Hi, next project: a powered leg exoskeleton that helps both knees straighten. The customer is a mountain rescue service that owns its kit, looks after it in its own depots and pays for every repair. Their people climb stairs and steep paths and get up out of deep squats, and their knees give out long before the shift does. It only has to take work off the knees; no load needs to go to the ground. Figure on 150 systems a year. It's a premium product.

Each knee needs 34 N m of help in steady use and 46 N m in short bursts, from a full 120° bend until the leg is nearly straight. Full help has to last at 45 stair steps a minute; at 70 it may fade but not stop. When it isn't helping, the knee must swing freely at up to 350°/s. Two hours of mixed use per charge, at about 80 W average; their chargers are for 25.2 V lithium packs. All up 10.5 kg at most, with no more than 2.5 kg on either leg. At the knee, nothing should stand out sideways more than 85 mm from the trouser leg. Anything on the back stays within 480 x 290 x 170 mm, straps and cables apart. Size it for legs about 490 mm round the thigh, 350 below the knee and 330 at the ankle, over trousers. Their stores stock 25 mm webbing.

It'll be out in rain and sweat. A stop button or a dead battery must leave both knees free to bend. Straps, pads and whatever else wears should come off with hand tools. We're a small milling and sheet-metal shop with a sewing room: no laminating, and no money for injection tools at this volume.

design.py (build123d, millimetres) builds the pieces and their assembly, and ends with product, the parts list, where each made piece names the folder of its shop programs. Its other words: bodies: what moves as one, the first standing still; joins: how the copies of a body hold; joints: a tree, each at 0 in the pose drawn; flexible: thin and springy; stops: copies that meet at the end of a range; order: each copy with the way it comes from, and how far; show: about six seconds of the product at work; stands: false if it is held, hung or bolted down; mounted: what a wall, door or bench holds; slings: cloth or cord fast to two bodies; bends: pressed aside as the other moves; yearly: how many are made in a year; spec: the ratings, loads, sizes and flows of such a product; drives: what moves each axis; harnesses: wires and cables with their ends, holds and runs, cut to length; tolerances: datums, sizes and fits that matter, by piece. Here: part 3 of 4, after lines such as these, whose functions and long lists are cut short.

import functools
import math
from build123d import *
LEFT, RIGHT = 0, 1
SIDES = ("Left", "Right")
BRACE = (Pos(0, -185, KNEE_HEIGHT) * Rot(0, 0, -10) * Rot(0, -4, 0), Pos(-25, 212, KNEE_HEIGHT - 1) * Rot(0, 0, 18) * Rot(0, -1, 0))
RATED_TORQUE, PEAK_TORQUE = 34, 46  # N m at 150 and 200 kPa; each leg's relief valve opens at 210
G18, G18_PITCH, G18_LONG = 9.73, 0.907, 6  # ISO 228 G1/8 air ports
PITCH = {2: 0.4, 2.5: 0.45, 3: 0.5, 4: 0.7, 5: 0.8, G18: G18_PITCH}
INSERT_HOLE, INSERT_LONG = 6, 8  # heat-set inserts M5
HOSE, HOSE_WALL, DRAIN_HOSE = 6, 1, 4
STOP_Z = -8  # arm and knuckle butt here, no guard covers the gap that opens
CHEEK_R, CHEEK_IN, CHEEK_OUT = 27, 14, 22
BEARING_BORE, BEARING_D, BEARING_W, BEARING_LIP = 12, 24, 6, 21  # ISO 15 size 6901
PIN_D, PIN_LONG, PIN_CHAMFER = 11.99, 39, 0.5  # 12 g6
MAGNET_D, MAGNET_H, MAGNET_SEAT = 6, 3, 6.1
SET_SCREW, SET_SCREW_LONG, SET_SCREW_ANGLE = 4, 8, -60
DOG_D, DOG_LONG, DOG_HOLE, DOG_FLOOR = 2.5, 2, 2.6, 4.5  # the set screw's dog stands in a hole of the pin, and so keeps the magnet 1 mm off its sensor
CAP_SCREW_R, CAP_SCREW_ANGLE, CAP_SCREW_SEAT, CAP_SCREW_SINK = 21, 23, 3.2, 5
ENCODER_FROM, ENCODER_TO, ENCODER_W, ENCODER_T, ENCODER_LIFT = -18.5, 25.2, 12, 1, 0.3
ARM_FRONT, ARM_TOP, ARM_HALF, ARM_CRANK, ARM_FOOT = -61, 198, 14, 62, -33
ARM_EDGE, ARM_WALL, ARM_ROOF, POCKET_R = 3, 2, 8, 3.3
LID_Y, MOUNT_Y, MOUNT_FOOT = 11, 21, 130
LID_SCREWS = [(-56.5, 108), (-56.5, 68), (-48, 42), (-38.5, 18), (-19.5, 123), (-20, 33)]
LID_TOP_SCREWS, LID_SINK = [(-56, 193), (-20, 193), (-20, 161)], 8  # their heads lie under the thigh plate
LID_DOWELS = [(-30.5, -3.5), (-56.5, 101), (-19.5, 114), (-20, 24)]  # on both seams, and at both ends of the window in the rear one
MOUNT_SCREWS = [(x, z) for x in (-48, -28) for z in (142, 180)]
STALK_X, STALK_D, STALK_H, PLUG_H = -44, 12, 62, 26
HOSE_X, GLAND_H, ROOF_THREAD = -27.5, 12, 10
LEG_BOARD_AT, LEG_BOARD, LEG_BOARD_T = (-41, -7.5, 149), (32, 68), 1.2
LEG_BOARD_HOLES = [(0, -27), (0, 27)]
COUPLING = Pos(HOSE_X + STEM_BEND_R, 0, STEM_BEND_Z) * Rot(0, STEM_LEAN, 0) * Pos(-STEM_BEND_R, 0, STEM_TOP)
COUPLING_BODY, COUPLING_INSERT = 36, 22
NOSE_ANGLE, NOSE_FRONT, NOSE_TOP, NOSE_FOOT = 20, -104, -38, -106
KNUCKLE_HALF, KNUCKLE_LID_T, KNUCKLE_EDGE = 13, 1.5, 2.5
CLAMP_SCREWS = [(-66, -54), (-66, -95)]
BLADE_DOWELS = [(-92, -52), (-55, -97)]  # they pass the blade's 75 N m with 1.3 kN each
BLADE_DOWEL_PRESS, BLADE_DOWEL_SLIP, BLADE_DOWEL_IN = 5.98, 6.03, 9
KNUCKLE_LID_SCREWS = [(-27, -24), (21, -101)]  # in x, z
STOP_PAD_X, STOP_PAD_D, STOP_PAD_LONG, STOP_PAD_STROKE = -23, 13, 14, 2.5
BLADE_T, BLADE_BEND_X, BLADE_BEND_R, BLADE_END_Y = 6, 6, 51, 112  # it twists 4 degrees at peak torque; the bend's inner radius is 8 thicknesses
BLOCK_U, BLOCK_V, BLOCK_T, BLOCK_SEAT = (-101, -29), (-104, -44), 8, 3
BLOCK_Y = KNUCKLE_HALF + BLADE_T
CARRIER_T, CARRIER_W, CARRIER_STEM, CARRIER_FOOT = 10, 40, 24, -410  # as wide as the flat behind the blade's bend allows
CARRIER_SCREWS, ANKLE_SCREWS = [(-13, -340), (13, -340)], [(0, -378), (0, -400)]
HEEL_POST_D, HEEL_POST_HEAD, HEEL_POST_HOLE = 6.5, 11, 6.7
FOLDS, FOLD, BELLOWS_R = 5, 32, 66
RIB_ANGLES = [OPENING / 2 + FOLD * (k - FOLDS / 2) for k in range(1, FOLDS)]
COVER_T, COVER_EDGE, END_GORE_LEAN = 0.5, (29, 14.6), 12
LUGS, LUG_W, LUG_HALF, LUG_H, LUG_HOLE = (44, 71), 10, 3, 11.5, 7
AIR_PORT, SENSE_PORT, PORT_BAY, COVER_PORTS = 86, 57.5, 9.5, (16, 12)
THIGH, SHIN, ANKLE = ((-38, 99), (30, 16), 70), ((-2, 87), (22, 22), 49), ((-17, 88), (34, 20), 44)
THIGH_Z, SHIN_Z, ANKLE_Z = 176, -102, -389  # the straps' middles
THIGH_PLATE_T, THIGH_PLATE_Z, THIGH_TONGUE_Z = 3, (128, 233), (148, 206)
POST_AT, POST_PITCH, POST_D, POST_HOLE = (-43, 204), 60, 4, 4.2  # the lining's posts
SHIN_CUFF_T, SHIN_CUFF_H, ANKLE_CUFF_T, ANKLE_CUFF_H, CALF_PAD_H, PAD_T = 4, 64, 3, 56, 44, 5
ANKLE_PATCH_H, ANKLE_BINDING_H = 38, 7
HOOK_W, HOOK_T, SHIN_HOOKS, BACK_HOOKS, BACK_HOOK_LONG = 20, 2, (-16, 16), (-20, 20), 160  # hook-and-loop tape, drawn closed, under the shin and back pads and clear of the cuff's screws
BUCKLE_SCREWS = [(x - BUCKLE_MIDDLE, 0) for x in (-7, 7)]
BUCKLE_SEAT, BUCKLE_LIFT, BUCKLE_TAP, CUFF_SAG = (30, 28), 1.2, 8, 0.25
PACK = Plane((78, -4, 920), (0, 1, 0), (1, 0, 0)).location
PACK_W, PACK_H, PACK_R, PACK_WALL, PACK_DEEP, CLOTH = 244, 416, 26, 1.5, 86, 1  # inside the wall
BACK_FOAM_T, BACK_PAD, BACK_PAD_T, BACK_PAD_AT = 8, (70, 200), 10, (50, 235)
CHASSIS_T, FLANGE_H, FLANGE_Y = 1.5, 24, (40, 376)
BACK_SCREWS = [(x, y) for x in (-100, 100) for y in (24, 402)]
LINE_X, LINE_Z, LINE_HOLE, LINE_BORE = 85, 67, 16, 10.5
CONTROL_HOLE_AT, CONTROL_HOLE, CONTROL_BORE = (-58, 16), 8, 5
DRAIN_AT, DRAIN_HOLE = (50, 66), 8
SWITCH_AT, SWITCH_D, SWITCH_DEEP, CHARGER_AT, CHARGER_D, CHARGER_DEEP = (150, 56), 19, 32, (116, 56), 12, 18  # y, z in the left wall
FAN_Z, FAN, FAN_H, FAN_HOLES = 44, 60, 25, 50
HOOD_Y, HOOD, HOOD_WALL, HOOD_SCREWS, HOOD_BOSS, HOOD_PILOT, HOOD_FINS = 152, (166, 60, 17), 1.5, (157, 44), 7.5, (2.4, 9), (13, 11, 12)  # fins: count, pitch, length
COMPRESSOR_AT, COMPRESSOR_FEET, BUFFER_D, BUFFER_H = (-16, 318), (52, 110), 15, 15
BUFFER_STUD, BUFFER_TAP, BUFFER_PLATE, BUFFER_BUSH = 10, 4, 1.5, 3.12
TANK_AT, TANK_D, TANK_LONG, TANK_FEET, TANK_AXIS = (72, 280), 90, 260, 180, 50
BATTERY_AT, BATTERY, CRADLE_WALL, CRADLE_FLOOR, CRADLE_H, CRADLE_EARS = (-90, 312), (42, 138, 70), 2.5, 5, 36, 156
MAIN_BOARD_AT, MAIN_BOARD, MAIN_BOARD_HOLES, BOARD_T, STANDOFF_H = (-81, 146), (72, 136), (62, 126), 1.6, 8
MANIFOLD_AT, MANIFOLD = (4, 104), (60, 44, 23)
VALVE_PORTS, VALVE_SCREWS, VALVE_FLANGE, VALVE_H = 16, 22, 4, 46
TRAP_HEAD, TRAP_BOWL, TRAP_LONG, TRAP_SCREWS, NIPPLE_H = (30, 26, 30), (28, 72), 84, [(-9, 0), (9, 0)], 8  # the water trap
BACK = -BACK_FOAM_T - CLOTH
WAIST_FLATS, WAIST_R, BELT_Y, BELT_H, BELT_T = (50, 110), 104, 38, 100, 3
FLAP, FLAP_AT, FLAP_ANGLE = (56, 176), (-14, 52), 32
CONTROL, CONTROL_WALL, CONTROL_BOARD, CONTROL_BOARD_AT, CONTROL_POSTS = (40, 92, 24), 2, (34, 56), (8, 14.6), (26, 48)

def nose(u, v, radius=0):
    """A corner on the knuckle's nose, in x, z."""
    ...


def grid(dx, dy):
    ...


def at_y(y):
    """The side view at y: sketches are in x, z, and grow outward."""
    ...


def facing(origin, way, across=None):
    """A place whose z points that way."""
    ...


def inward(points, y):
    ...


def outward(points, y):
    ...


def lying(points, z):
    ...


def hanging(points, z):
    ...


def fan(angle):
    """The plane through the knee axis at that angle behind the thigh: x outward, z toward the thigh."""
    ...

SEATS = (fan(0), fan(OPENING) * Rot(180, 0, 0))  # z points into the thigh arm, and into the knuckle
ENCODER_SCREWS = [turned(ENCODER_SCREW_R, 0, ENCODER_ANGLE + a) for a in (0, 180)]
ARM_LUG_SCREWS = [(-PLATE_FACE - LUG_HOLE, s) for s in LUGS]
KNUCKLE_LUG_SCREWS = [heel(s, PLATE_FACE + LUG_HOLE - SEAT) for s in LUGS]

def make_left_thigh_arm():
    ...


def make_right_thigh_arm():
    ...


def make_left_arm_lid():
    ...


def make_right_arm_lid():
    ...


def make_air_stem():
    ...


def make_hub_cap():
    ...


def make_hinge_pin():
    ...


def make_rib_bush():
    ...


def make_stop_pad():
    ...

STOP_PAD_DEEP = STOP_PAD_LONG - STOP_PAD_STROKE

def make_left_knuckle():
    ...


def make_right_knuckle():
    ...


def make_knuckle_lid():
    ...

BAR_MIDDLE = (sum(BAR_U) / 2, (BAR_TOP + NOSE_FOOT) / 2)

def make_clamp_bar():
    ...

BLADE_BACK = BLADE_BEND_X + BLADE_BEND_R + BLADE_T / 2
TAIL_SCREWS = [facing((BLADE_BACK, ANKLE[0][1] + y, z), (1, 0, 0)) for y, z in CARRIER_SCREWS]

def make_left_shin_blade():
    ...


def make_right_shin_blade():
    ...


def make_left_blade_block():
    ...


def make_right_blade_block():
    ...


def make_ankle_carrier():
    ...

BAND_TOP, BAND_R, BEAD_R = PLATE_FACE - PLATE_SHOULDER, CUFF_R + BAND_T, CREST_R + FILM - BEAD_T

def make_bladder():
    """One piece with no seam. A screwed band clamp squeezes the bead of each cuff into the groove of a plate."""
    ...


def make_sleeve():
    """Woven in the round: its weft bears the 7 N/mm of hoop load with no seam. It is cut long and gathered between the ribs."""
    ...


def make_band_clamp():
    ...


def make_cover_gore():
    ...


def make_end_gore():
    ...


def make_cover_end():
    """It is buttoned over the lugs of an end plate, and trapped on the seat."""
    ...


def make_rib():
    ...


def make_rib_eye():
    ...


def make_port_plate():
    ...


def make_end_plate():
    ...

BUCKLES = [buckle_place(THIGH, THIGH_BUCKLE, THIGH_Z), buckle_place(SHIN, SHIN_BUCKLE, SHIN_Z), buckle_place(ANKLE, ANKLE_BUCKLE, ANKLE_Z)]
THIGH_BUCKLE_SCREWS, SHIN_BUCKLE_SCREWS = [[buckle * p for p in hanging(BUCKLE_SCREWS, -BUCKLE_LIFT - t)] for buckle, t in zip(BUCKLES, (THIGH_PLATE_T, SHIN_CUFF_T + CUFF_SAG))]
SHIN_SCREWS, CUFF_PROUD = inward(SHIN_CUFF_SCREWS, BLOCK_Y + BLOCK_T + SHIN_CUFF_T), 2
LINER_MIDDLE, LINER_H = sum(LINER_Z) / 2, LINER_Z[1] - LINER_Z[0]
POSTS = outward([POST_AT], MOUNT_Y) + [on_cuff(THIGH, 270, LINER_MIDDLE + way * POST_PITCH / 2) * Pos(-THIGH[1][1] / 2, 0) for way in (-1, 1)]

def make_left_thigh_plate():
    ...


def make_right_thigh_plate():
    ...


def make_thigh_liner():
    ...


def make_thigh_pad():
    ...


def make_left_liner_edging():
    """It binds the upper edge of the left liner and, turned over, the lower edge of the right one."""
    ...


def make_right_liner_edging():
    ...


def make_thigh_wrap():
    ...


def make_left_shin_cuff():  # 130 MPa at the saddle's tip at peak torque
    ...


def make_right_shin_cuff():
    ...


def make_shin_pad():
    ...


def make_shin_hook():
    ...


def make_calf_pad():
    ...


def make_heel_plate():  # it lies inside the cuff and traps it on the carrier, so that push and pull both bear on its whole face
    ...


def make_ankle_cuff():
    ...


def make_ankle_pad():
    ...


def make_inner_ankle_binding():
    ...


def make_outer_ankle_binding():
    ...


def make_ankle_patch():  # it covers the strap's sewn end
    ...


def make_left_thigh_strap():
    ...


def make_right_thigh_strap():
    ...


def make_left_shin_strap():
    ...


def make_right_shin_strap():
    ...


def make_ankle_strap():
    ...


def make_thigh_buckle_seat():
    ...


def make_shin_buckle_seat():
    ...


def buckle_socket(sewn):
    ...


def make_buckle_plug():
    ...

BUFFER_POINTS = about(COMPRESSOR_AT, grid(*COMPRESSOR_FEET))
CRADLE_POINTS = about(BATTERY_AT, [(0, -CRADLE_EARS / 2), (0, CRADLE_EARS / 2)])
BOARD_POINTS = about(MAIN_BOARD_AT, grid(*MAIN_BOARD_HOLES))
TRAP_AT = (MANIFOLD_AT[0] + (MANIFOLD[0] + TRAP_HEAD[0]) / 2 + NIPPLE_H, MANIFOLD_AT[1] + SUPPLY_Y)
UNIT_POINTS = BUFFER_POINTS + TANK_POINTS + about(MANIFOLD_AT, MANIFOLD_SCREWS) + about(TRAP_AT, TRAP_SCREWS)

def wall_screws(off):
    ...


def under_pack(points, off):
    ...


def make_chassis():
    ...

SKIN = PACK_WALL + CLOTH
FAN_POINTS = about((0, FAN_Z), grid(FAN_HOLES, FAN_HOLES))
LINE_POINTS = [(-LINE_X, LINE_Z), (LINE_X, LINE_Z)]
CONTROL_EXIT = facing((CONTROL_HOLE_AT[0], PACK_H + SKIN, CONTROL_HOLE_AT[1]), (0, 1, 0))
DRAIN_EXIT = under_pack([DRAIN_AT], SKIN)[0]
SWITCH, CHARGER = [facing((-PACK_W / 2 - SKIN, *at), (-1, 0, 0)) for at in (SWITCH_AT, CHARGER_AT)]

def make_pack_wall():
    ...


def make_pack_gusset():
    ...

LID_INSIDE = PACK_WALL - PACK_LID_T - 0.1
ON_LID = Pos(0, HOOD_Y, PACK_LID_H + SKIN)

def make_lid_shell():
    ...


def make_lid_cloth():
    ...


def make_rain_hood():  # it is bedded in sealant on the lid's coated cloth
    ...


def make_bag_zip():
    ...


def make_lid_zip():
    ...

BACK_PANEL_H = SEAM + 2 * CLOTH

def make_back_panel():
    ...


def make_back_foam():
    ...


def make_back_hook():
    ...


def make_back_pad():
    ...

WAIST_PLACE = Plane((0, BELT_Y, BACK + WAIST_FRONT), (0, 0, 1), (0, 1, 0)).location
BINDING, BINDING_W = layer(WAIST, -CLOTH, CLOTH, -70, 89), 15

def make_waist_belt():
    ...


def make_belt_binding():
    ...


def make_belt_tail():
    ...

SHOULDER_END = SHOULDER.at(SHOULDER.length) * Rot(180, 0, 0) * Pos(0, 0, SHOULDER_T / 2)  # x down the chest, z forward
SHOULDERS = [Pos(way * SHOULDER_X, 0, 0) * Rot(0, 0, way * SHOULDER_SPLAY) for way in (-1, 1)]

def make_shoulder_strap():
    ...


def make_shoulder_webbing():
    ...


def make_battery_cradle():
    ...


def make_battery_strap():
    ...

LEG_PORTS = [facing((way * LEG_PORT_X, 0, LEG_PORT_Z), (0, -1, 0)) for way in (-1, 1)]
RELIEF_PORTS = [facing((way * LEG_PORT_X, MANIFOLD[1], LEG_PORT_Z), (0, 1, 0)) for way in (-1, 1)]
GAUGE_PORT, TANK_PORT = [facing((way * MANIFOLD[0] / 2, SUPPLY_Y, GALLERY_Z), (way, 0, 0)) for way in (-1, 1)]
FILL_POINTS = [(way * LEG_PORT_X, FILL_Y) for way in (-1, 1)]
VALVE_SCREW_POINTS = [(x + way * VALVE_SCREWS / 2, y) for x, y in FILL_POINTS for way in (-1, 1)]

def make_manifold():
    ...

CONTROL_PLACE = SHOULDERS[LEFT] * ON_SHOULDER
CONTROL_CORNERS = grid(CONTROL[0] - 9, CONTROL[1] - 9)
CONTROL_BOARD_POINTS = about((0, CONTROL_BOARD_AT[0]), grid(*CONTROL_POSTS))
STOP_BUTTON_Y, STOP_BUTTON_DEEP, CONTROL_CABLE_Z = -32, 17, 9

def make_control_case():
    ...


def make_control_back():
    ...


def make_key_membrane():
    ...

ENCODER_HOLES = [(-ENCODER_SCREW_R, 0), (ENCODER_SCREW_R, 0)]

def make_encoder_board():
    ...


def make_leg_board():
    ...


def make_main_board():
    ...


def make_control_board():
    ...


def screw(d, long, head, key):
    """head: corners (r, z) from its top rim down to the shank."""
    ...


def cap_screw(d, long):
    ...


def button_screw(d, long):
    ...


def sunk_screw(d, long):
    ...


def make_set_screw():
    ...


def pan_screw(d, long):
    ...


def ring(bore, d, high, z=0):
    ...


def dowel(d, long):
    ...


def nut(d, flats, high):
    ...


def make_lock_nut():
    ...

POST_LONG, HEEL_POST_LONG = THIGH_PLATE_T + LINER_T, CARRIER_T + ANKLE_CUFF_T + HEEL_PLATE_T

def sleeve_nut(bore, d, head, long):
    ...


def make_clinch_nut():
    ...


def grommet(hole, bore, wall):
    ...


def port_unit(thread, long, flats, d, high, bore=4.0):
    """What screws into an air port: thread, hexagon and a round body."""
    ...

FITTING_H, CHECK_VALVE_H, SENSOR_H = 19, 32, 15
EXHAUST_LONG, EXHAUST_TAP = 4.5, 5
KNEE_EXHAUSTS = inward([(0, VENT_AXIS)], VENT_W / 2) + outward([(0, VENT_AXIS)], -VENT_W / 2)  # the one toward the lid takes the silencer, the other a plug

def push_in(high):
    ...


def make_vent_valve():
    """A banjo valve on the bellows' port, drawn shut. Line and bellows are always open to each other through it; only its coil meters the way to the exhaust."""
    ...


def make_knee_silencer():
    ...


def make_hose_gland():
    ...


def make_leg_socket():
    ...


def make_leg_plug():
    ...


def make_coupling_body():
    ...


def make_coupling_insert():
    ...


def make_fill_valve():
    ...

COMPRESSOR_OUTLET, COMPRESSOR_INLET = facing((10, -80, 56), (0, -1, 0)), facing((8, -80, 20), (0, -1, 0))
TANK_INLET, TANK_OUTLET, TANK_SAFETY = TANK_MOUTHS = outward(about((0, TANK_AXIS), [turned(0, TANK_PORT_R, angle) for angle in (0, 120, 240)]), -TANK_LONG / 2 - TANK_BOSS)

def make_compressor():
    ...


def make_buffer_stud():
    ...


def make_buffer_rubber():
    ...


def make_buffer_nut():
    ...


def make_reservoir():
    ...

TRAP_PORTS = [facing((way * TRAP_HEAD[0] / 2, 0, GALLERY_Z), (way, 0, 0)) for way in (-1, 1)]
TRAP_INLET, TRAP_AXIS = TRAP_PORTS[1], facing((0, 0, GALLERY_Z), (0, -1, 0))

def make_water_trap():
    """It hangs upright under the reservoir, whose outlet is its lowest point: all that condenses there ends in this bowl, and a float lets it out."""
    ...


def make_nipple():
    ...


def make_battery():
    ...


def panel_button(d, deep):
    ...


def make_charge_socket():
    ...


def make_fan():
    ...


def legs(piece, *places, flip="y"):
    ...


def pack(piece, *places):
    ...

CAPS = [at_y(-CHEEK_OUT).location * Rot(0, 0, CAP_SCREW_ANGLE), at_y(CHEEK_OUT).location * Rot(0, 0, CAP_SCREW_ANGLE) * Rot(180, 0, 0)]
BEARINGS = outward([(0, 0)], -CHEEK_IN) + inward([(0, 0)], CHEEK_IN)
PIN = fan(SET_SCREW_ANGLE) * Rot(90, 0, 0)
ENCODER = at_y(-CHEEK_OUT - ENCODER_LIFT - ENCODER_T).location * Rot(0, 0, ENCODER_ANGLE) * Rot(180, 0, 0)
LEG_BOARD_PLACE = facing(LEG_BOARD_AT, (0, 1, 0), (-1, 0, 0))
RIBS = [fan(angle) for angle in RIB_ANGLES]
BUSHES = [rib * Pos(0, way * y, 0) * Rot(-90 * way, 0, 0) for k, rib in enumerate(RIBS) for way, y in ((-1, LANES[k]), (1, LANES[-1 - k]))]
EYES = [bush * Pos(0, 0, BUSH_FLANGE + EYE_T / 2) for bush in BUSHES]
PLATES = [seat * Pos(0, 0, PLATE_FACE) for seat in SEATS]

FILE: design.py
VENT, LEG_SENSOR = PLATES[0] * Pos(AIR_PORT, 0, 0), PLATES[0] * Pos(SENSE_PORT, 0, 0)
CARRIER = facing((BLADE_BACK - BLADE_T - CARRIER_T, ANKLE[0][1], 0), (1, 0, 0))
HEEL_POSTS = [CARRIER * p for p in lying(ANKLE_SCREWS, CARRIER_T)]
ON_MANIFOLD, ON_COMPRESSOR, ON_TANK = Pos(*MANIFOLD_AT, CHASSIS_T), Pos(*COMPRESSOR_AT, CHASSIS_T + BUFFER_H), Pos(*TANK_AT, CHASSIS_T)
BUFFERS = hanging(BUFFER_POINTS, CHASSIS_T + BUFFER_H)
ON_CRADLE, ON_TRAP, HOOD_PLACE = Pos(*BATTERY_AT, CHASSIS_T), Pos(*TRAP_AT, CHASSIS_T), Pos(0, PACK_H / 2, PACK_DEEP) * ON_LID
FITTINGS = [*(ON_MANIFOLD * port for port in LEG_PORTS), ON_TRAP * TRAP_INLET, ON_TANK * TANK_OUTLET, ON_COMPRESSOR * COMPRESSOR_OUTLET]
FAN_PLACE = facing((0, 0, FAN_Z), (0, 1, 0))
CONTROL_GROMMET = CONTROL_PLACE * facing((0, CONTROL[1] / 2, CONTROL_CABLE_Z), (0, 1, 0))
OVER = Rot(180, 0, 0)

if __name__ == "__main__":
    assembly = Compound(children=[
        BRACE[LEFT] * make_left_thigh_arm(),  # Left thigh arm-1
        BRACE[RIGHT] * make_right_thigh_arm(),  # Right thigh arm-1
        BRACE[LEFT] * make_left_arm_lid(),  # Left arm lid-1
        BRACE[RIGHT] * make_right_arm_lid(),  # Right arm lid-1
        *legs(button_screw(4, 10), *inward(LID_SCREWS + LID_TOP_SCREWS, ARM_HALF)),  # Lid screw
        *legs(dowel(4, 10), *inward(LID_DOWELS, ARM_HALF - 10)),  # Lid dowel
        *legs(make_hub_cap(), *CAPS),  # Hub cap
        *legs(cap_screw(2.5, 8), *[cap * Pos(x, 0, CAP_SCREW_SEAT) for cap in CAPS for x in (-CAP_SCREW_R, CAP_SCREW_R)]),  # Cap screw
        *legs(ring(16.4, BEARING_D, BEARING_W), *BEARINGS),  # Bearing outer ring
        *legs(ring(BEARING_BORE, 15.8, BEARING_W), *BEARINGS),  # Bearing inner ring
        *legs(make_hinge_pin(), PIN),  # Hinge pin
        *legs(ring(0, MAGNET_D, MAGNET_H), PIN * Pos(0, 0, PIN_LONG / 2 - MAGNET_H)),  # Encoder magnet
        *legs(make_set_screw(), PIN * facing((DOG_FLOOR + SET_SCREW_LONG, 0, 0), (1, 0, 0))),  # Pin set screw
        *legs(make_rib_bush(), *BUSHES),  # Rib bush
        *legs(make_stop_pad(), Pos(STOP_PAD_X, 0, STOP_Z - STOP_PAD_DEEP)),  # Stop pad
        BRACE[LEFT] * make_left_knuckle(),  # Left knuckle-1
        BRACE[RIGHT] * make_right_knuckle(),  # Right knuckle-1
        *legs(make_knuckle_lid(), at_y(KNUCKLE_HALF - KNUCKLE_LID_T / 2).location, flip="z"),  # Knuckle lid
        *legs(button_screw(3, 8), *inward(KNUCKLE_LID_SCREWS, KNUCKLE_HALF)),  # Knuckle lid screw
        *legs(make_clamp_bar(), at_y(0).location * Rot(0, 0, NOSE_ANGLE) * Pos(*BAR_MIDDLE), flip="x"),  # Clamp bar
        BRACE[LEFT] * make_left_shin_blade(),  # Left shin blade-1
        BRACE[RIGHT] * make_right_shin_blade(),  # Right shin blade-1
        BRACE[LEFT] * make_left_blade_block(),  # Left blade block-1
        BRACE[RIGHT] * make_right_blade_block(),  # Right blade block-1
        *legs(dowel(6, 20), *inward([nose(*p) for p in BLADE_DOWELS], KNUCKLE_HALF - BLADE_DOWEL_IN)),  # Blade dowel
        *legs(cap_screw(5, 30), *inward([nose(*p) for p in CLAMP_SCREWS], BLOCK_Y + BLOCK_SEAT)),  # Blade screw
        *legs(make_port_plate(), PLATES[0] * Pos(BELLOWS_R, 0)),  # Port plate
        *legs(make_end_plate(), PLATES[1] * Pos(BELLOWS_R, 0)),  # End plate
        *legs(cap_screw(4, 12), *inward(ARM_LUG_SCREWS + KNUCKLE_LUG_SCREWS, LUG_HALF)),  # Lug screw
        *legs(make_rib(), *RIBS),  # Rib
        *legs(make_rib_eye(), *EYES),  # Rib eye
        *legs(make_bladder(), SEATS[0]),  # Bladder
        *legs(make_sleeve(), SEATS[0]),  # Bellows sleeve
        *legs(make_band_clamp(), *[seat * Pos(BELLOWS_R, 0, BAND_TOP) for seat in SEATS]),  # Band clamp
        *legs(make_cover_gore(), *[fan(angle + FOLD / 2) for angle in RIB_ANGLES[:-1]]),  # Cover gore
        *legs(make_end_gore(), *[seat * Rot(0, END_GORE_LEAN, 0) for seat in SEATS]),  # End gore
        *legs(make_cover_end(), *PLATES),  # Cover end
        *legs(make_vent_valve(), VENT),  # Vent valve
        *legs(make_knee_silencer(), VENT * KNEE_EXHAUSTS[0]),  # Knee silencer
        *legs(screw(G18, EXHAUST_LONG, [(G18 / 2, 0)], 5), VENT * KNEE_EXHAUSTS[1]),  # Exhaust plug
        *legs(port_unit(5, 4, 10, 9.5, SENSOR_H, 1.5), LEG_SENSOR),  # Pressure sensor
        *legs(make_hose_gland(), Pos(HOSE_X, 0, ARM_TOP)),  # Hose gland
        *legs(make_air_stem(), Location()),  # Air stem
        *legs(make_leg_socket(), Pos(STALK_X, 0, ARM_TOP)),  # Leg socket
        *legs(make_leg_plug(), Pos(STALK_X, 0, ARM_TOP + STALK_H)),  # Leg plug
        *legs(make_coupling_body(), COUPLING),  # Coupling body
        *legs(make_coupling_insert(), COUPLING * Pos(0, 0, COUPLING_BODY)),  # Coupling insert
        *legs(nut(8, 10, 11), COUPLING, COUPLING * Pos(0, 0, COUPLING_BODY + COUPLING_INSERT - 11)),  # Coupling nut
        *legs(make_leg_board(), LEG_BOARD_PLACE, flip="x"),  # Leg board
        *legs(make_encoder_board(), ENCODER),  # Encoder board
        *legs(pan_screw(2, 4), *[LEG_BOARD_PLACE * p for p in lying(LEG_BOARD_HOLES, LEG_BOARD_T)], *[ENCODER * p for p in hanging(ENCODER_HOLES, 0)]),  # Small board screw
        *legs(ring(2.2, 5, ENCODER_LIFT), *outward(ENCODER_SCREWS, -CHEEK_OUT)),  # Encoder washer
        BRACE[LEFT] * make_left_thigh_plate(),  # Left thigh plate-1
        BRACE[RIGHT] * make_right_thigh_plate(),  # Right thigh plate-1
        *legs(make_thigh_liner(), Pos(0, 0, LINER_MIDDLE), flip="z"),  # Thigh liner
        BRACE[LEFT] * Pos(0, 0, LINER_MIDDLE) * make_left_liner_edging(),  # Left liner edging-1
        BRACE[RIGHT] * Pos(0, 0, LINER_MIDDLE) * make_right_liner_edging(),  # Right liner edging-1
        BRACE[RIGHT] * Pos(0, 0, LINER_MIDDLE) * OVER * make_left_liner_edging(),  # Left liner edging-2
        BRACE[LEFT] * Pos(0, 0, LINER_MIDDLE) * OVER * make_right_liner_edging(),  # Right liner edging-2
        *legs(sleeve_nut(3, POST_D, 9, POST_LONG), *POSTS),  # Lining post
        *legs(button_screw(3, 4), *POSTS),  # Lining screw
        *legs(make_thigh_pad(), Pos(0, 0, LINER_MIDDLE), flip="z"),  # Thigh pad

        *legs(make_thigh_wrap(), Pos(0, 0, THIGH_Z), flip="z"),  # Thigh wrap
        BRACE[LEFT] * Pos(0, 0, THIGH_Z) * make_left_thigh_strap(),  # Left thigh strap-1
        BRACE[RIGHT] * Pos(0, 0, THIGH_Z) * make_right_thigh_strap(),  # Right thigh strap-1
        BRACE[LEFT] * make_left_shin_cuff(),  # Left shin cuff-1
        BRACE[RIGHT] * make_right_shin_cuff(),  # Right shin cuff-1
        *legs(make_shin_hook(), *[Pos(0, 0, SHIN_Z + z) for z in SHIN_HOOKS], flip="z"),  # Shin hook
        *legs(make_shin_pad(), Pos(0, 0, SHIN_Z), flip="z"),  # Shin pad
        *legs(make_calf_pad(), Pos(0, 0, SHIN_Z), flip="z"),  # Calf pad
        BRACE[LEFT] * Pos(0, 0, SHIN_Z) * make_left_shin_strap(),  # Left shin strap-1
        BRACE[RIGHT] * Pos(0, 0, SHIN_Z) * make_right_shin_strap(),  # Right shin strap-1
        *legs(make_ankle_carrier(), CARRIER, flip="x"),  # Ankle carrier
        *legs(make_heel_plate(), Pos(0, 0, ANKLE_Z), flip="z"),  # Heel plate
        *legs(make_ankle_cuff(), Pos(0, 0, ANKLE_Z), flip="z"),  # Ankle cuff
        *legs(make_ankle_pad(), Pos(0, 0, ANKLE_Z), flip="z"),  # Ankle pad
        *legs(make_ankle_strap(), Pos(0, 0, ANKLE_Z), flip="z"),  # Ankle strap
        *legs(make_ankle_patch(), Pos(0, 0, ANKLE_Z), flip="z"),  # Ankle patch
        *legs(make_inner_ankle_binding(), Pos(0, 0, ANKLE_Z + (ANKLE_CUFF_H - ANKLE_BINDING_H) / 2), flip="z"),  # Inner ankle binding
        *legs(make_outer_ankle_binding(), Pos(0, 0, ANKLE_Z + (ANKLE_CUFF_H - ANKLE_BINDING_H) / 2), flip="z"),  # Outer ankle binding
        *legs(button_screw(5, 12), *inward(MOUNT_SCREWS, MOUNT_Y + THIGH_PLATE_T)),  # Thigh screw
        *legs(sunk_screw(5, 12), *SHIN_SCREWS),  # Shin screw
        *legs(button_screw(5, 14), *TAIL_SCREWS),  # Carrier screw
        *legs(sleeve_nut(5, HEEL_POST_D, HEEL_POST_HEAD, HEEL_POST_LONG), *HEEL_POSTS),  # Heel post
        *legs(button_screw(5, 10), *HEEL_POSTS),  # Heel screw
        *legs(ring(5, INSERT_HOLE, INSERT_LONG, -INSERT_LONG), *[CARRIER * p for p in lying(CARRIER_SCREWS, CARRIER_T)]),  # Cuff insert
        *legs(make_thigh_buckle_seat(), BUCKLES[0]),  # Thigh buckle seat
        *legs(make_shin_buckle_seat(), BUCKLES[1]),  # Shin buckle seat
        *legs(buckle_socket(sewn=False), *BUCKLES[:2]),  # Buckle socket
        *legs(make_buckle_plug(), *BUCKLES[:2]),  # Buckle plug
        *legs(sunk_screw(3, 10), *THIGH_BUCKLE_SCREWS, *SHIN_BUCKLE_SCREWS),  # Buckle screw
        *legs(buckle_socket(sewn=True), BUCKLES[2]),  # Sew-on buckle socket
        *legs(make_buckle_plug(), BUCKLES[2]),  # Sew-on buckle plug
        PACK * make_chassis(),  # Chassis-1
        *pack(make_clinch_nut(), *[p * OVER for p in wall_screws(-CHASSIS_T)], *lying(BACK_SCREWS, CHASSIS_T), *hanging(CRADLE_POINTS, 0)),  # Clinch nut
        PACK * ON_MANIFOLD * make_manifold(),  # Manifold-1
        *pack(make_fill_valve(), *[ON_MANIFOLD * p for p in lying(FILL_POINTS, MANIFOLD[2])]),  # Fill valve
        *pack(cap_screw(3, 10), *[ON_MANIFOLD * p for p in lying(VALVE_SCREW_POINTS, MANIFOLD[2] + VALVE_FLANGE)]),  # Valve screw
        *pack(push_in(FITTING_H), *FITTINGS),  # Push-in fitting
        PACK * ON_TANK * TANK_INLET * push_in(CHECK_VALVE_H),  # Check valve-1
        *pack(port_unit(G18, G18_LONG, 13, 12, 30), *[ON_MANIFOLD * port for port in RELIEF_PORTS]),  # Relief valve
        PACK * ON_TANK * TANK_SAFETY * port_unit(G18, G18_LONG, 13, 12, 30),  # Safety valve-1
        PACK * ON_MANIFOLD * TANK_PORT * make_nipple(),  # Nipple-1
        PACK * ON_TRAP * make_water_trap(),  # Water trap-1
        PACK * ON_MANIFOLD * GAUGE_PORT * port_unit(5, 4, 10, 9.5, SENSOR_H, 1.5),  # Pressure sensor-3
        PACK * ON_COMPRESSOR * make_compressor(),  # Compressor-1
        PACK * ON_COMPRESSOR * COMPRESSOR_INLET * port_unit(G18, G18_LONG, 13, 26, 36),  # Intake filter-1
        *pack(make_buffer_stud(), *BUFFERS),  # Mount stud
        *pack(make_buffer_rubber(), *BUFFERS),  # Mount rubber
        *pack(make_buffer_nut(), *BUFFERS),  # Mount plate
        *pack(button_screw(4, 6), *hanging(BUFFER_POINTS, -0.8)),  # Mount screw
        *pack(ring(4.3, 9, 0.8), *hanging(BUFFER_POINTS, 0)),  # Mount washer
        PACK * ON_TANK * make_reservoir(),  # Reservoir-1
        *pack(button_screw(4, 8), *wall_screws(SKIN), *hanging(UNIT_POINTS[4:], 0)),  # Chassis screw
        PACK * ON_CRADLE * make_battery_cradle(),  # Battery cradle-1
        *pack(button_screw(4, 10), *lying(CRADLE_POINTS, CHASSIS_T + CRADLE_FLOOR)),  # Cradle screw
        PACK * ON_CRADLE * Pos(0, 0, CRADLE_FLOOR) * make_battery(),  # Battery-1
        PACK * ON_CRADLE * Rot(90, 0, 0) * make_battery_strap(),  # Battery strap-1
        *pack(nut(3, 5.5, STANDOFF_H), *lying(BOARD_POINTS, CHASSIS_T)),  # Standoff
        PACK * Pos(*MAIN_BOARD_AT, CHASSIS_T + STANDOFF_H) * make_main_board(),  # Main board-1
        *pack(button_screw(3, 5), *hanging(BOARD_POINTS, 0), *lying(BOARD_POINTS, CHASSIS_T + STANDOFF_H + BOARD_T)),  # Standoff screw
        PACK * make_pack_wall(),  # Pack wall-1
        PACK * make_pack_gusset(),  # Pack gusset-1
        PACK * FAN_PLACE * make_fan(),  # Fan-1
        *pack(button_screw(4, 35), *under_pack(FAN_POINTS, SKIN)),  # Fan screw
        *pack(make_lock_nut(), *[p * OVER for p in under_pack(FAN_POINTS, -FAN_H)]),  # Fan nut
        *pack(grommet(LINE_HOLE, LINE_BORE, SKIN), *under_pack(LINE_POINTS, SKIN)),  # Line grommet
        PACK * CONTROL_EXIT * grommet(CONTROL_HOLE, CONTROL_BORE, SKIN),  # Top grommet-1
        PACK * DRAIN_EXIT * grommet(DRAIN_HOLE, DRAIN_HOSE, SKIN),  # Drain grommet-1
        PACK * SWITCH * panel_button(SWITCH_D, SWITCH_DEEP),  # Power switch-1
        PACK * SWITCH * Pos(0, 0, -SKIN - 3) * nut(SWITCH_D, 22, 3),  # Power switch nut-1
        PACK * CHARGER * make_charge_socket(),  # Charge socket-1
        PACK * CHARGER * Pos(0, 0, -SKIN - 2) * nut(CHARGER_D, 14, 2),  # Charge socket nut-1
        PACK * Pos(0, PACK_H / 2, PACK_DEEP) * make_bag_zip(),  # Bag zip-1
        PACK * Pos(0, PACK_H / 2, PACK_DEEP) * make_lid_zip(),  # Lid zip-1
        PACK * Pos(0, PACK_H / 2, PACK_DEEP) * make_lid_shell(),  # Lid shell-1
        PACK * Pos(0, PACK_H / 2, PACK_DEEP) * make_lid_cloth(),  # Lid cloth-1
        PACK * HOOD_PLACE * make_rain_hood(),  # Rain hood-1
        *pack(pan_screw(2.9, 9.5), *[HOOD_PLACE * p for p in hanging(grid(*HOOD_SCREWS), LID_INSIDE - SKIN)]),  # Hood screw
        PACK * Pos(0, 0, -BACK_FOAM_T) * make_back_foam(),  # Back foam-1
        PACK * Pos(0, 0, BACK + BACK_PANEL_H) * Rot(0, 180, 0) * make_back_panel(),  # Back panel-1
        *pack(ring(4.3, 8, BACK_FOAM_T), *lying(BACK_SCREWS, -BACK_FOAM_T)),  # Back spacer
        *pack(ring(4.3, 12, 1), *hanging(BACK_SCREWS, BACK)),  # Back washer
        *pack(button_screw(4, 16), *hanging(BACK_SCREWS, BACK - 1)),  # Back screw
        *pack(make_back_pad(), *hanging([(-BACK_PAD_AT[0], BACK_PAD_AT[1]), BACK_PAD_AT], BACK)),  # Back pad
        *pack(make_back_hook(), *hanging([(way * BACK_PAD_AT[0] + x, BACK_PAD_AT[1]) for way in (-1, 1) for x in BACK_HOOKS], BACK)),  # Back hook
        PACK * WAIST_PLACE * make_waist_belt(),  # Waist belt-1
        *pack(make_belt_binding(), *[WAIST_PLACE * Pos(0, 0, way * (BELT_H - BINDING_W) / 2) for way in (-1, 1)]),  # Belt binding
        PACK * WAIST_PLACE * facing((FLAP_AT[0], WAIST_FLATS[1] / 2 + WAIST_R, FLAP_AT[1]), (0, 1, 0), (-1, 0, 0)) * Rot(0, 0, FLAP_ANGLE) * make_belt_tail(),  # Belt tail-1
        *pack(make_shoulder_strap(), *SHOULDERS),  # Shoulder strap
        *pack(make_shoulder_webbing(), *[p * Plane.YZ.location for p in SHOULDERS]),  # Shoulder webbing
        *pack(buckle_socket(sewn=True), *[p * SHOULDER_END for p in SHOULDERS]),  # Sew-on buckle socket
        *pack(make_buckle_plug(), *[p * SHOULDER_END for p in SHOULDERS]),  # Sew-on buckle plug
        PACK * CONTROL_PLACE * make_control_back(),  # Control back-1
        PACK * CONTROL_PLACE * make_control_case(),  # Control case-1
        PACK * CONTROL_PLACE * Pos(0, *CONTROL_BOARD_AT) * make_control_board(),  # Control board-1
        PACK * CONTROL_PLACE * Pos(0, CONTROL_BOARD_AT[0], CONTROL[2]) * make_key_membrane(),  # Key membrane-1
        PACK * CONTROL_PLACE * Pos(0, STOP_BUTTON_Y, CONTROL[2]) * panel_button(12, STOP_BUTTON_DEEP),  # Stop button-1
        PACK * CONTROL_PLACE * Pos(0, STOP_BUTTON_Y, CONTROL[2] - CONTROL_WALL - 2) * nut(12, 14, 2),  # Stop button nut-1
        PACK * CONTROL_GROMMET * grommet(8, 5, CONTROL_WALL),  # Control grommet-1
        *pack(pan_screw(2.2, 6.5), *[CONTROL_PLACE * p for p in hanging(CONTROL_BOARD_POINTS, CONTROL_BOARD_AT[1]) + hanging(CONTROL_CORNERS, 0)]),  # Control screw
    ])


# ---------------------------------------------------------------- product

ALUMINIUM, STRONG, SHEET, STAINLESS, ACETAL = "aluminium 6061-T6", "aluminium 7075-T6", "aluminium 5052-H32", "stainless steel 304", "acetal (POM)"
GRAPHITE, GREY, BLACK, CLOTH_BLACK, POUCH = "#2d2d2f paint", "#2d2d2f plastic", "#1c1c1e plastic", "#19191b fabric", "#1c1f27 fabric"
HANDED = {**dict.fromkeys(["thigh arm", "arm lid", "knuckle", "blade block"], (ALUMINIUM, GRAPHITE)), **dict.fromkeys(["shin blade", "thigh plate", "shin cuff"], (STRONG, GRAPHITE)),
          **dict.fromkeys(["thigh strap", "shin strap", "liner edging"], ("fabric", CLOTH_BLACK))}
MADE = {
    **{f"{side} {name}": kind for name, kind in HANDED.items() for side in SIDES},
    **dict.fromkeys(["Port plate", "End plate", "Manifold"], (ALUMINIUM, "aluminium")),
    **dict.fromkeys(["Rib", "Rib eye"], (STAINLESS, "stainless steel")),
    **dict.fromkeys(["Hub cap", "Rib bush", "Knuckle lid", "Ankle carrier", "Control back"], (ACETAL, GREY)),
    **dict.fromkeys(["Cover gore", "End gore", "Cover end"], ("fabric", POUCH)),
    **dict.fromkeys(["Thigh wrap", "Ankle cuff", "Ankle strap", "Ankle patch", "Battery strap", "Pack gusset", "Lid cloth", "Back panel", "Waist belt", "Belt binding", "Belt tail",
                     "Shoulder strap", "Shoulder webbing", "Inner ankle binding", "Outer ankle binding", "Shin hook", "Back hook"], ("fabric", CLOTH_BLACK)),
    **dict.fromkeys(["Thigh pad", "Shin pad", "Calf pad", "Ankle pad", "Back foam", "Back pad"], ("foam", CLOTH_BLACK)),  # bought faced with cloth
    **dict.fromkeys(["Thigh liner", "Pack wall"], ("PP", BLACK)),
    **dict.fromkeys(["Battery cradle", "Control case", "Rain hood", "Thigh buckle seat", "Shin buckle seat"], ("ASA", BLACK)),
    **dict.fromkeys(["Leg board", "Encoder board", "Main board", "Control board"], ("FR4", "green plastic")),
    "Clamp bar": (ALUMINIUM, GRAPHITE), "Hinge pin": ("stainless steel 303", "stainless steel"), "Stop pad": ("TPU", "black rubber"), "Chassis": (SHEET, "aluminium"), "Lid shell": ("ABS", BLACK),
    "Heel plate": (SHEET, GRAPHITE), "Bladder": ("rubber CR", "black rubber"), "Air stem": ("PA6", BLACK), "Key membrane": ("PET", "clear"),
}


def thread(male, d, pitch, depth, *places):
    return [{"male": male, "d": d, "pitch": pitch, "from": list(p.position), "to": list((p * Pos(0, 0, -depth)).position)} for p in places or [Location()]]


def unit(name, material, finish, grams, *threads):
    return {"bought": name, "material": material, "finish": finish, "grams": grams, "threads": sum(threads, [])}


G18_STUD, EXHAUST_STUD = thread(True, G18, G18_PITCH, G18_LONG), thread(True, G18, G18_PITCH, EXHAUST_LONG)
BUCKLE, SEW_ON_BUCKLE = "side-release buckle 25 mm, acetal, surface mount with two M3 nuts", "side-release buckle 25 mm, acetal, with a sewing flange"
COUPLER = "in-line quick coupling with thumb latch, 6 mm tube, straight through, 8 bar"  # an uncoupled knee vents
ZIP = "nylon zip fastener No. 5, PU coated against rain, open ended, 1300 long"
BUFFER = "rubber buffer mount 15 x 15 M4, stud 10 mm and tapped hole"
STOP_BUTTON = "panel push button 12 mm, latching, two normally closed contacts, sealed, 36 V 2 A"
BOUGHT = {  # every machine screw goes in with medium thread locker; the bearings are the sealed kind
    **{name: {"bought": size} for name, size in {
        "Lid dowel": "ISO2338 4x10", "Blade dowel": "ISO2338 6x20", "Bearing outer ring": "BEARING 6901", "Bearing inner ring": "BEARING 6901",
        "Lug screw": "ISO4762 M4x12", "Cuff insert": "INSERT M5x8", "Small board screw": "ISO7045 M2x4", "Encoder washer": "NYLON M2",
        "Clinch nut": "CLINCH M4", "Valve screw": "ISO4762 M3x10", "Mount screw": "ISO7380 M4x6", "Cradle screw": "ISO7380 M4x10", "Standoff screw": "ISO7380 M3x5", "Fan nut": "ISO10511 M4", "Mount washer": "ISO7089 M4", "Control screw": "TAPPING 2.2x6.5",
        "Hood screw": "TAPPING 2.9x9.5"}.items()},
    **{name: {"bought": size, "finish": "blackened steel"} for name, size in {
        "Lid screw": "ISO7380 M4x10", "Knuckle lid screw": "ISO7380 M3x8", "Blade screw": "ISO4762 M5x30", "Heel screw": "ISO7380 M5x10", "Thigh screw": "ISO7380 M5x12",
        "Shin screw": "ISO10642 M5x12", "Carrier screw": "ISO7380 M5x14", "Buckle screw": "ISO10642 M3x10", "Lining screw": "ISO7380 M3x4", "Chassis screw": "ISO7380 M4x8", "Fan screw": "ISO7380 M4x35",
        "Back screw": "ISO7380 M4x16"}.items()},
    "Cap screw": {"bought": "ISO4762 M2.5x8", "finish": "stainless steel"},
    "Pin set screw": unit("set screw with dog point ISO 4028 M4x8", "steel", "blackened steel", 0.5, thread(True, SET_SCREW, PITCH[SET_SCREW], SET_SCREW_LONG - DOG_LONG)),
    "Lining post": unit("sleeve nut M3, 4 x 5 with a flat head", "brass", "nickel", 0.8, thread(False, 3, PITCH[3], POST_LONG)),
    "Heel post": unit("sleeve nut M5, 6.5 x 15 with a flat head", "stainless steel", "stainless steel", 2.5, thread(False, 5, PITCH[5], HEEL_POST_LONG)),
    "Bellows sleeve": unit("circular-woven polyester sleeving 70 mm, 320 long", "fabric", CLOTH_BLACK, 20),
    "Band clamp": unit("stepless screw band clamp 67 to 73 x 7 x 0.6, with an M3 tangent screw", "stainless steel", "stainless steel", 12),
    "Encoder magnet": unit("NdFeB disc magnet 6 x 3, diametrally magnetised", "steel", "nickel", 0.6),
    "Knee silencer": unit("sintered exhaust silencer G1/8, flat, 1200 l/min", "HDPE", BLACK, 1, EXHAUST_STUD),
    "Exhaust plug": unit("blanking plug G1/8, with thread sealant", "brass", "nickel", 2, EXHAUST_STUD),
    "Push-in fitting": unit("push-in pneumatic fitting G1/8, 6 mm tube, straight, all metal with FKM seal, 150 C, 10 bar", "brass", "nickel", 14, G18_STUD),
    "Pressure sensor": unit("pressure transducer M5, 0 to 6 bar, 3.3 V ratiometric", "stainless steel", "stainless steel", 7, thread(True, 5, PITCH[5], 4)),
    "Hose gland": unit("collet tube gland M10x1 for 6 mm tube", "PA6", "#12a077 plastic", 1, thread(True, ROOF_THREAD, 1, 6)),
    "Leg socket": unit("push-pull socket 8 poles, sealed, on a moulded stalk M10x1, 30 V 2 A", "PA6", BLACK, 16, thread(True, ROOF_THREAD, 1, ARM_ROOF)),
    "Leg plug": unit("push-pull plug 8 poles, sealed, overmoulded, 30 V 2 A", "PA6", BLACK, 8),
    "Coupling body": unit(COUPLER, "pom", BLACK, 6, thread(True, 8, 0.75, 11, OVER)),
    "Coupling insert": unit(COUPLER, "pom", BLACK, 2, thread(True, 8, 0.75, 11, Pos(0, 0, COUPLING_INSERT))),
    "Coupling nut": unit(COUPLER, "brass", "chrome", 3, thread(False, 8, 0.75, 11, OVER)),
    "Buckle socket": unit(BUCKLE, "pom", BLACK, 8, thread(False, 3, PITCH[3], BUCKLE_TAP, *hanging(BUCKLE_SCREWS, 0))),
    "Buckle plug": unit(BUCKLE, "pom", BLACK, 5),
    "Sew-on buckle socket": unit(SEW_ON_BUCKLE, "pom", BLACK, 8),
    "Sew-on buckle plug": unit(SEW_ON_BUCKLE, "pom", BLACK, 5),
    "Fill valve": unit("proportional solenoid valve 2/2, closed at rest, 4 mm orifice, pressure balanced, 6 bar, flange with O-rings, 24 V 4 W", "brass", "nickel", 62),
    "Vent valve": unit("proportional solenoid valve 2/2, banjo G1/8 with a 6 mm push-in through port, open at rest, 6 mm orifice, pressure balanced, 3 bar, 24 V 4 W", "aluminium", "aluminium", 62,
                       G18_STUD, thread(False, G18, G18_PITCH, EXHAUST_TAP, *KNEE_EXHAUSTS)),
    "Water trap": unit("miniature air filter and water separator G1/8, 5 micron, automatic float drain with 4 mm push-in, 600 l/min, 10 bar", "PA6", BLACK, 75,
                       thread(False, G18, G18_PITCH, 8, *TRAP_PORTS), thread(False, 4, PITCH[4], 8, *hanging(TRAP_SCREWS, 0))),
    "Nipple": unit("swivelling double nipple G1/8, with sealing rings", "brass", "nickel", 12, G18_STUD, thread(True, G18, G18_PITCH, G18_LONG, Pos(0, 0, NIPPLE_H) * OVER)),
    "Check valve": unit("check valve G1/8 with 6 mm push-in inlet, all metal with FKM seals, 150 C, 10 bar", "brass", "nickel", 20, G18_STUD),
    "Relief valve": unit("relief valve G1/8, set to 2.1 bar", "brass", "brass", 24, G18_STUD),
    "Safety valve": unit("relief valve G1/8, set to 4.5 bar", "brass", "brass", 24, G18_STUD),
    "Intake filter": unit("intake filter and muffler G1/8", "PA6", BLACK, 14, G18_STUD),
    "Compressor": unit("twin rocking-piston compressor, large bore, brushless motor with built-in driver, 24 V (20 to 30) 180 W, 75 l/min free, 50 l/min at 1.8 bar, 25 l/min at 4 bar", "aluminium", "aluminium", 1520,
                       thread(False, G18, G18_PITCH, 8, COMPRESSOR_OUTLET, COMPRESSOR_INLET), thread(False, 4, PITCH[4], BUFFER_STUD + 2, *hanging(grid(*COMPRESSOR_FEET), 0))),
    "Mount stud": unit(BUFFER, "zinc steel", "zinc steel", 2.9, thread(True, 4, PITCH[4], BUFFER_STUD)),
    "Mount rubber": unit(BUFFER, "rubber", "black rubber", 2.4),
    "Mount plate": unit(BUFFER, "zinc steel", "zinc steel", 2.3, thread(False, 4, PITCH[4], BUFFER_TAP, Pos(0, 0, BUFFER_H))),
    "Reservoir": unit("air reservoir 1.5 l, aluminium, three ports G1/8, 10 bar", "aluminium", "aluminium", 335,
                      thread(False, G18, G18_PITCH, 8, *TANK_MOUTHS), thread(False, 4, PITCH[4], 8, *hanging([(0, -TANK_FEET / 2), (0, TANK_FEET / 2)], 0))),
    "Battery": unit("lithium-ion battery 7S2P, 25.2 V 7 Ah, 15 A, with protection board, thermistor, XT30 socket and a blocked charging input", "ABS", "#27466e plastic", 780),
    "Standoff": unit("brass board pillar M3 x 8, tapped through, hexagon 5.5", "brass", "brass", 1.4, thread(False, 3, PITCH[3], STANDOFF_H, OVER)),
    "Fan": unit("axial fan 60 x 60 x 25, high speed, 24 V 4 W, 55 m3/h, 110 Pa", "pbt", BLACK, 70),
    "Line grommet": unit("rubber grommet for a 16 mm hole, 16 x 10.5, 2.5 mm panel", "rubber", "black rubber", 1.5),
    "Top grommet": unit("rubber grommet for an 8 mm hole, 8 x 5, 2.5 mm panel", "rubber", "black rubber", 1),
    "Drain grommet": unit("rubber grommet for an 8 mm hole, 8 x 4, 2.5 mm panel", "rubber", "black rubber", 1),
    "Control grommet": unit("rubber grommet for an 8 mm hole, 8 x 5, 2 mm panel", "rubber", "black rubber", 0.5),
    "Bag zip": unit(ZIP, "fabric", BLACK, 14),
    "Lid zip": unit(ZIP, "fabric", BLACK, 10),
    "Power switch": unit("panel push button switch 19 mm, latching, sealed, 36 V 15 A", "aluminium", "black paint", 16, thread(True, SWITCH_D, 1, 10)),
    "Power switch nut": unit("panel nut M19x1", "brass", "nickel", 3, thread(False, SWITCH_D, 1, 3, OVER)),
    "Charge socket": unit("DC barrel socket, panel 5.5 x 2.5, M12, sealed, 36 V 5 A", "brass", "nickel", 8, thread(True, CHARGER_D, 1, 10)),
    "Charge socket nut": unit("panel nut M12x1", "brass", "nickel", 1, thread(False, CHARGER_D, 1, 2, OVER)),
    "Back spacer": unit("aluminium spacer 4.3 x 8 x 8", "aluminium", "aluminium", 0.8),
    "Back washer": unit("large washer ISO 7093 M4", "steel", "blackened steel", 0.8),
    "Stop button": unit(STOP_BUTTON, "stainless steel", "#b3261e plastic", 9, thread(True, 12, 0.75, 10)),
    "Stop button nut": unit("panel nut M12x0.75", "brass", "nickel", 1, thread(False, 12, 0.75, 2, OVER)),
}


def numbered(name, *numbers):
    return [f"{name}-{n}" for n in numbers]


def span(name, first, last):
    return numbered(name, *range(first, last + 1))


def spot(frame, x=0, y=0, z=0):
    return [round(v, 3) for v in (frame * Pos(x, y, z)).position]


def way(frame, x=0, y=0, z=0):
    return [round(v, 6) for v in (frame * Pos(x, y, z)).position - frame.position]


def put(copies, frame=None, travel=40, **toward):
    """A step of the order: the copies come from that side of the frame."""
    return {"put": [copies] if isinstance(copies, str) else copies, **({"from": way(frame, **toward), "travel": travel} if toward else {})}


def group(name, *steps):
    return {"group": name, "steps": list(steps)}


def threaded(copy):
    return {"put": [copy], "in_place": "threaded"}


# At peak torque the brace bears on the back of the thigh, the back of the ankle and, with their sum, the front of the shin
THIGH_PUSH = 1000 * PEAK_TORQUE / THIGH_Z
ANKLE_PUSH = THIGH_PUSH * (THIGH_Z - SHIN_Z) / (SHIN_Z - ANKLE_Z)
RIB_PULL = 2000 * PEAK_TORQUE / BELLOWS_R * math.tan(math.radians(FOLD / 2))  # outward, from the two folds beside a rib

# Both thigh links and the pack stand as one body, though only the wearer joins them
bodies, joins, joints, stops, slings, bends, drives, order, flows, loads = {"wearer": []}, [], [], [], [], [], [], [], [], []
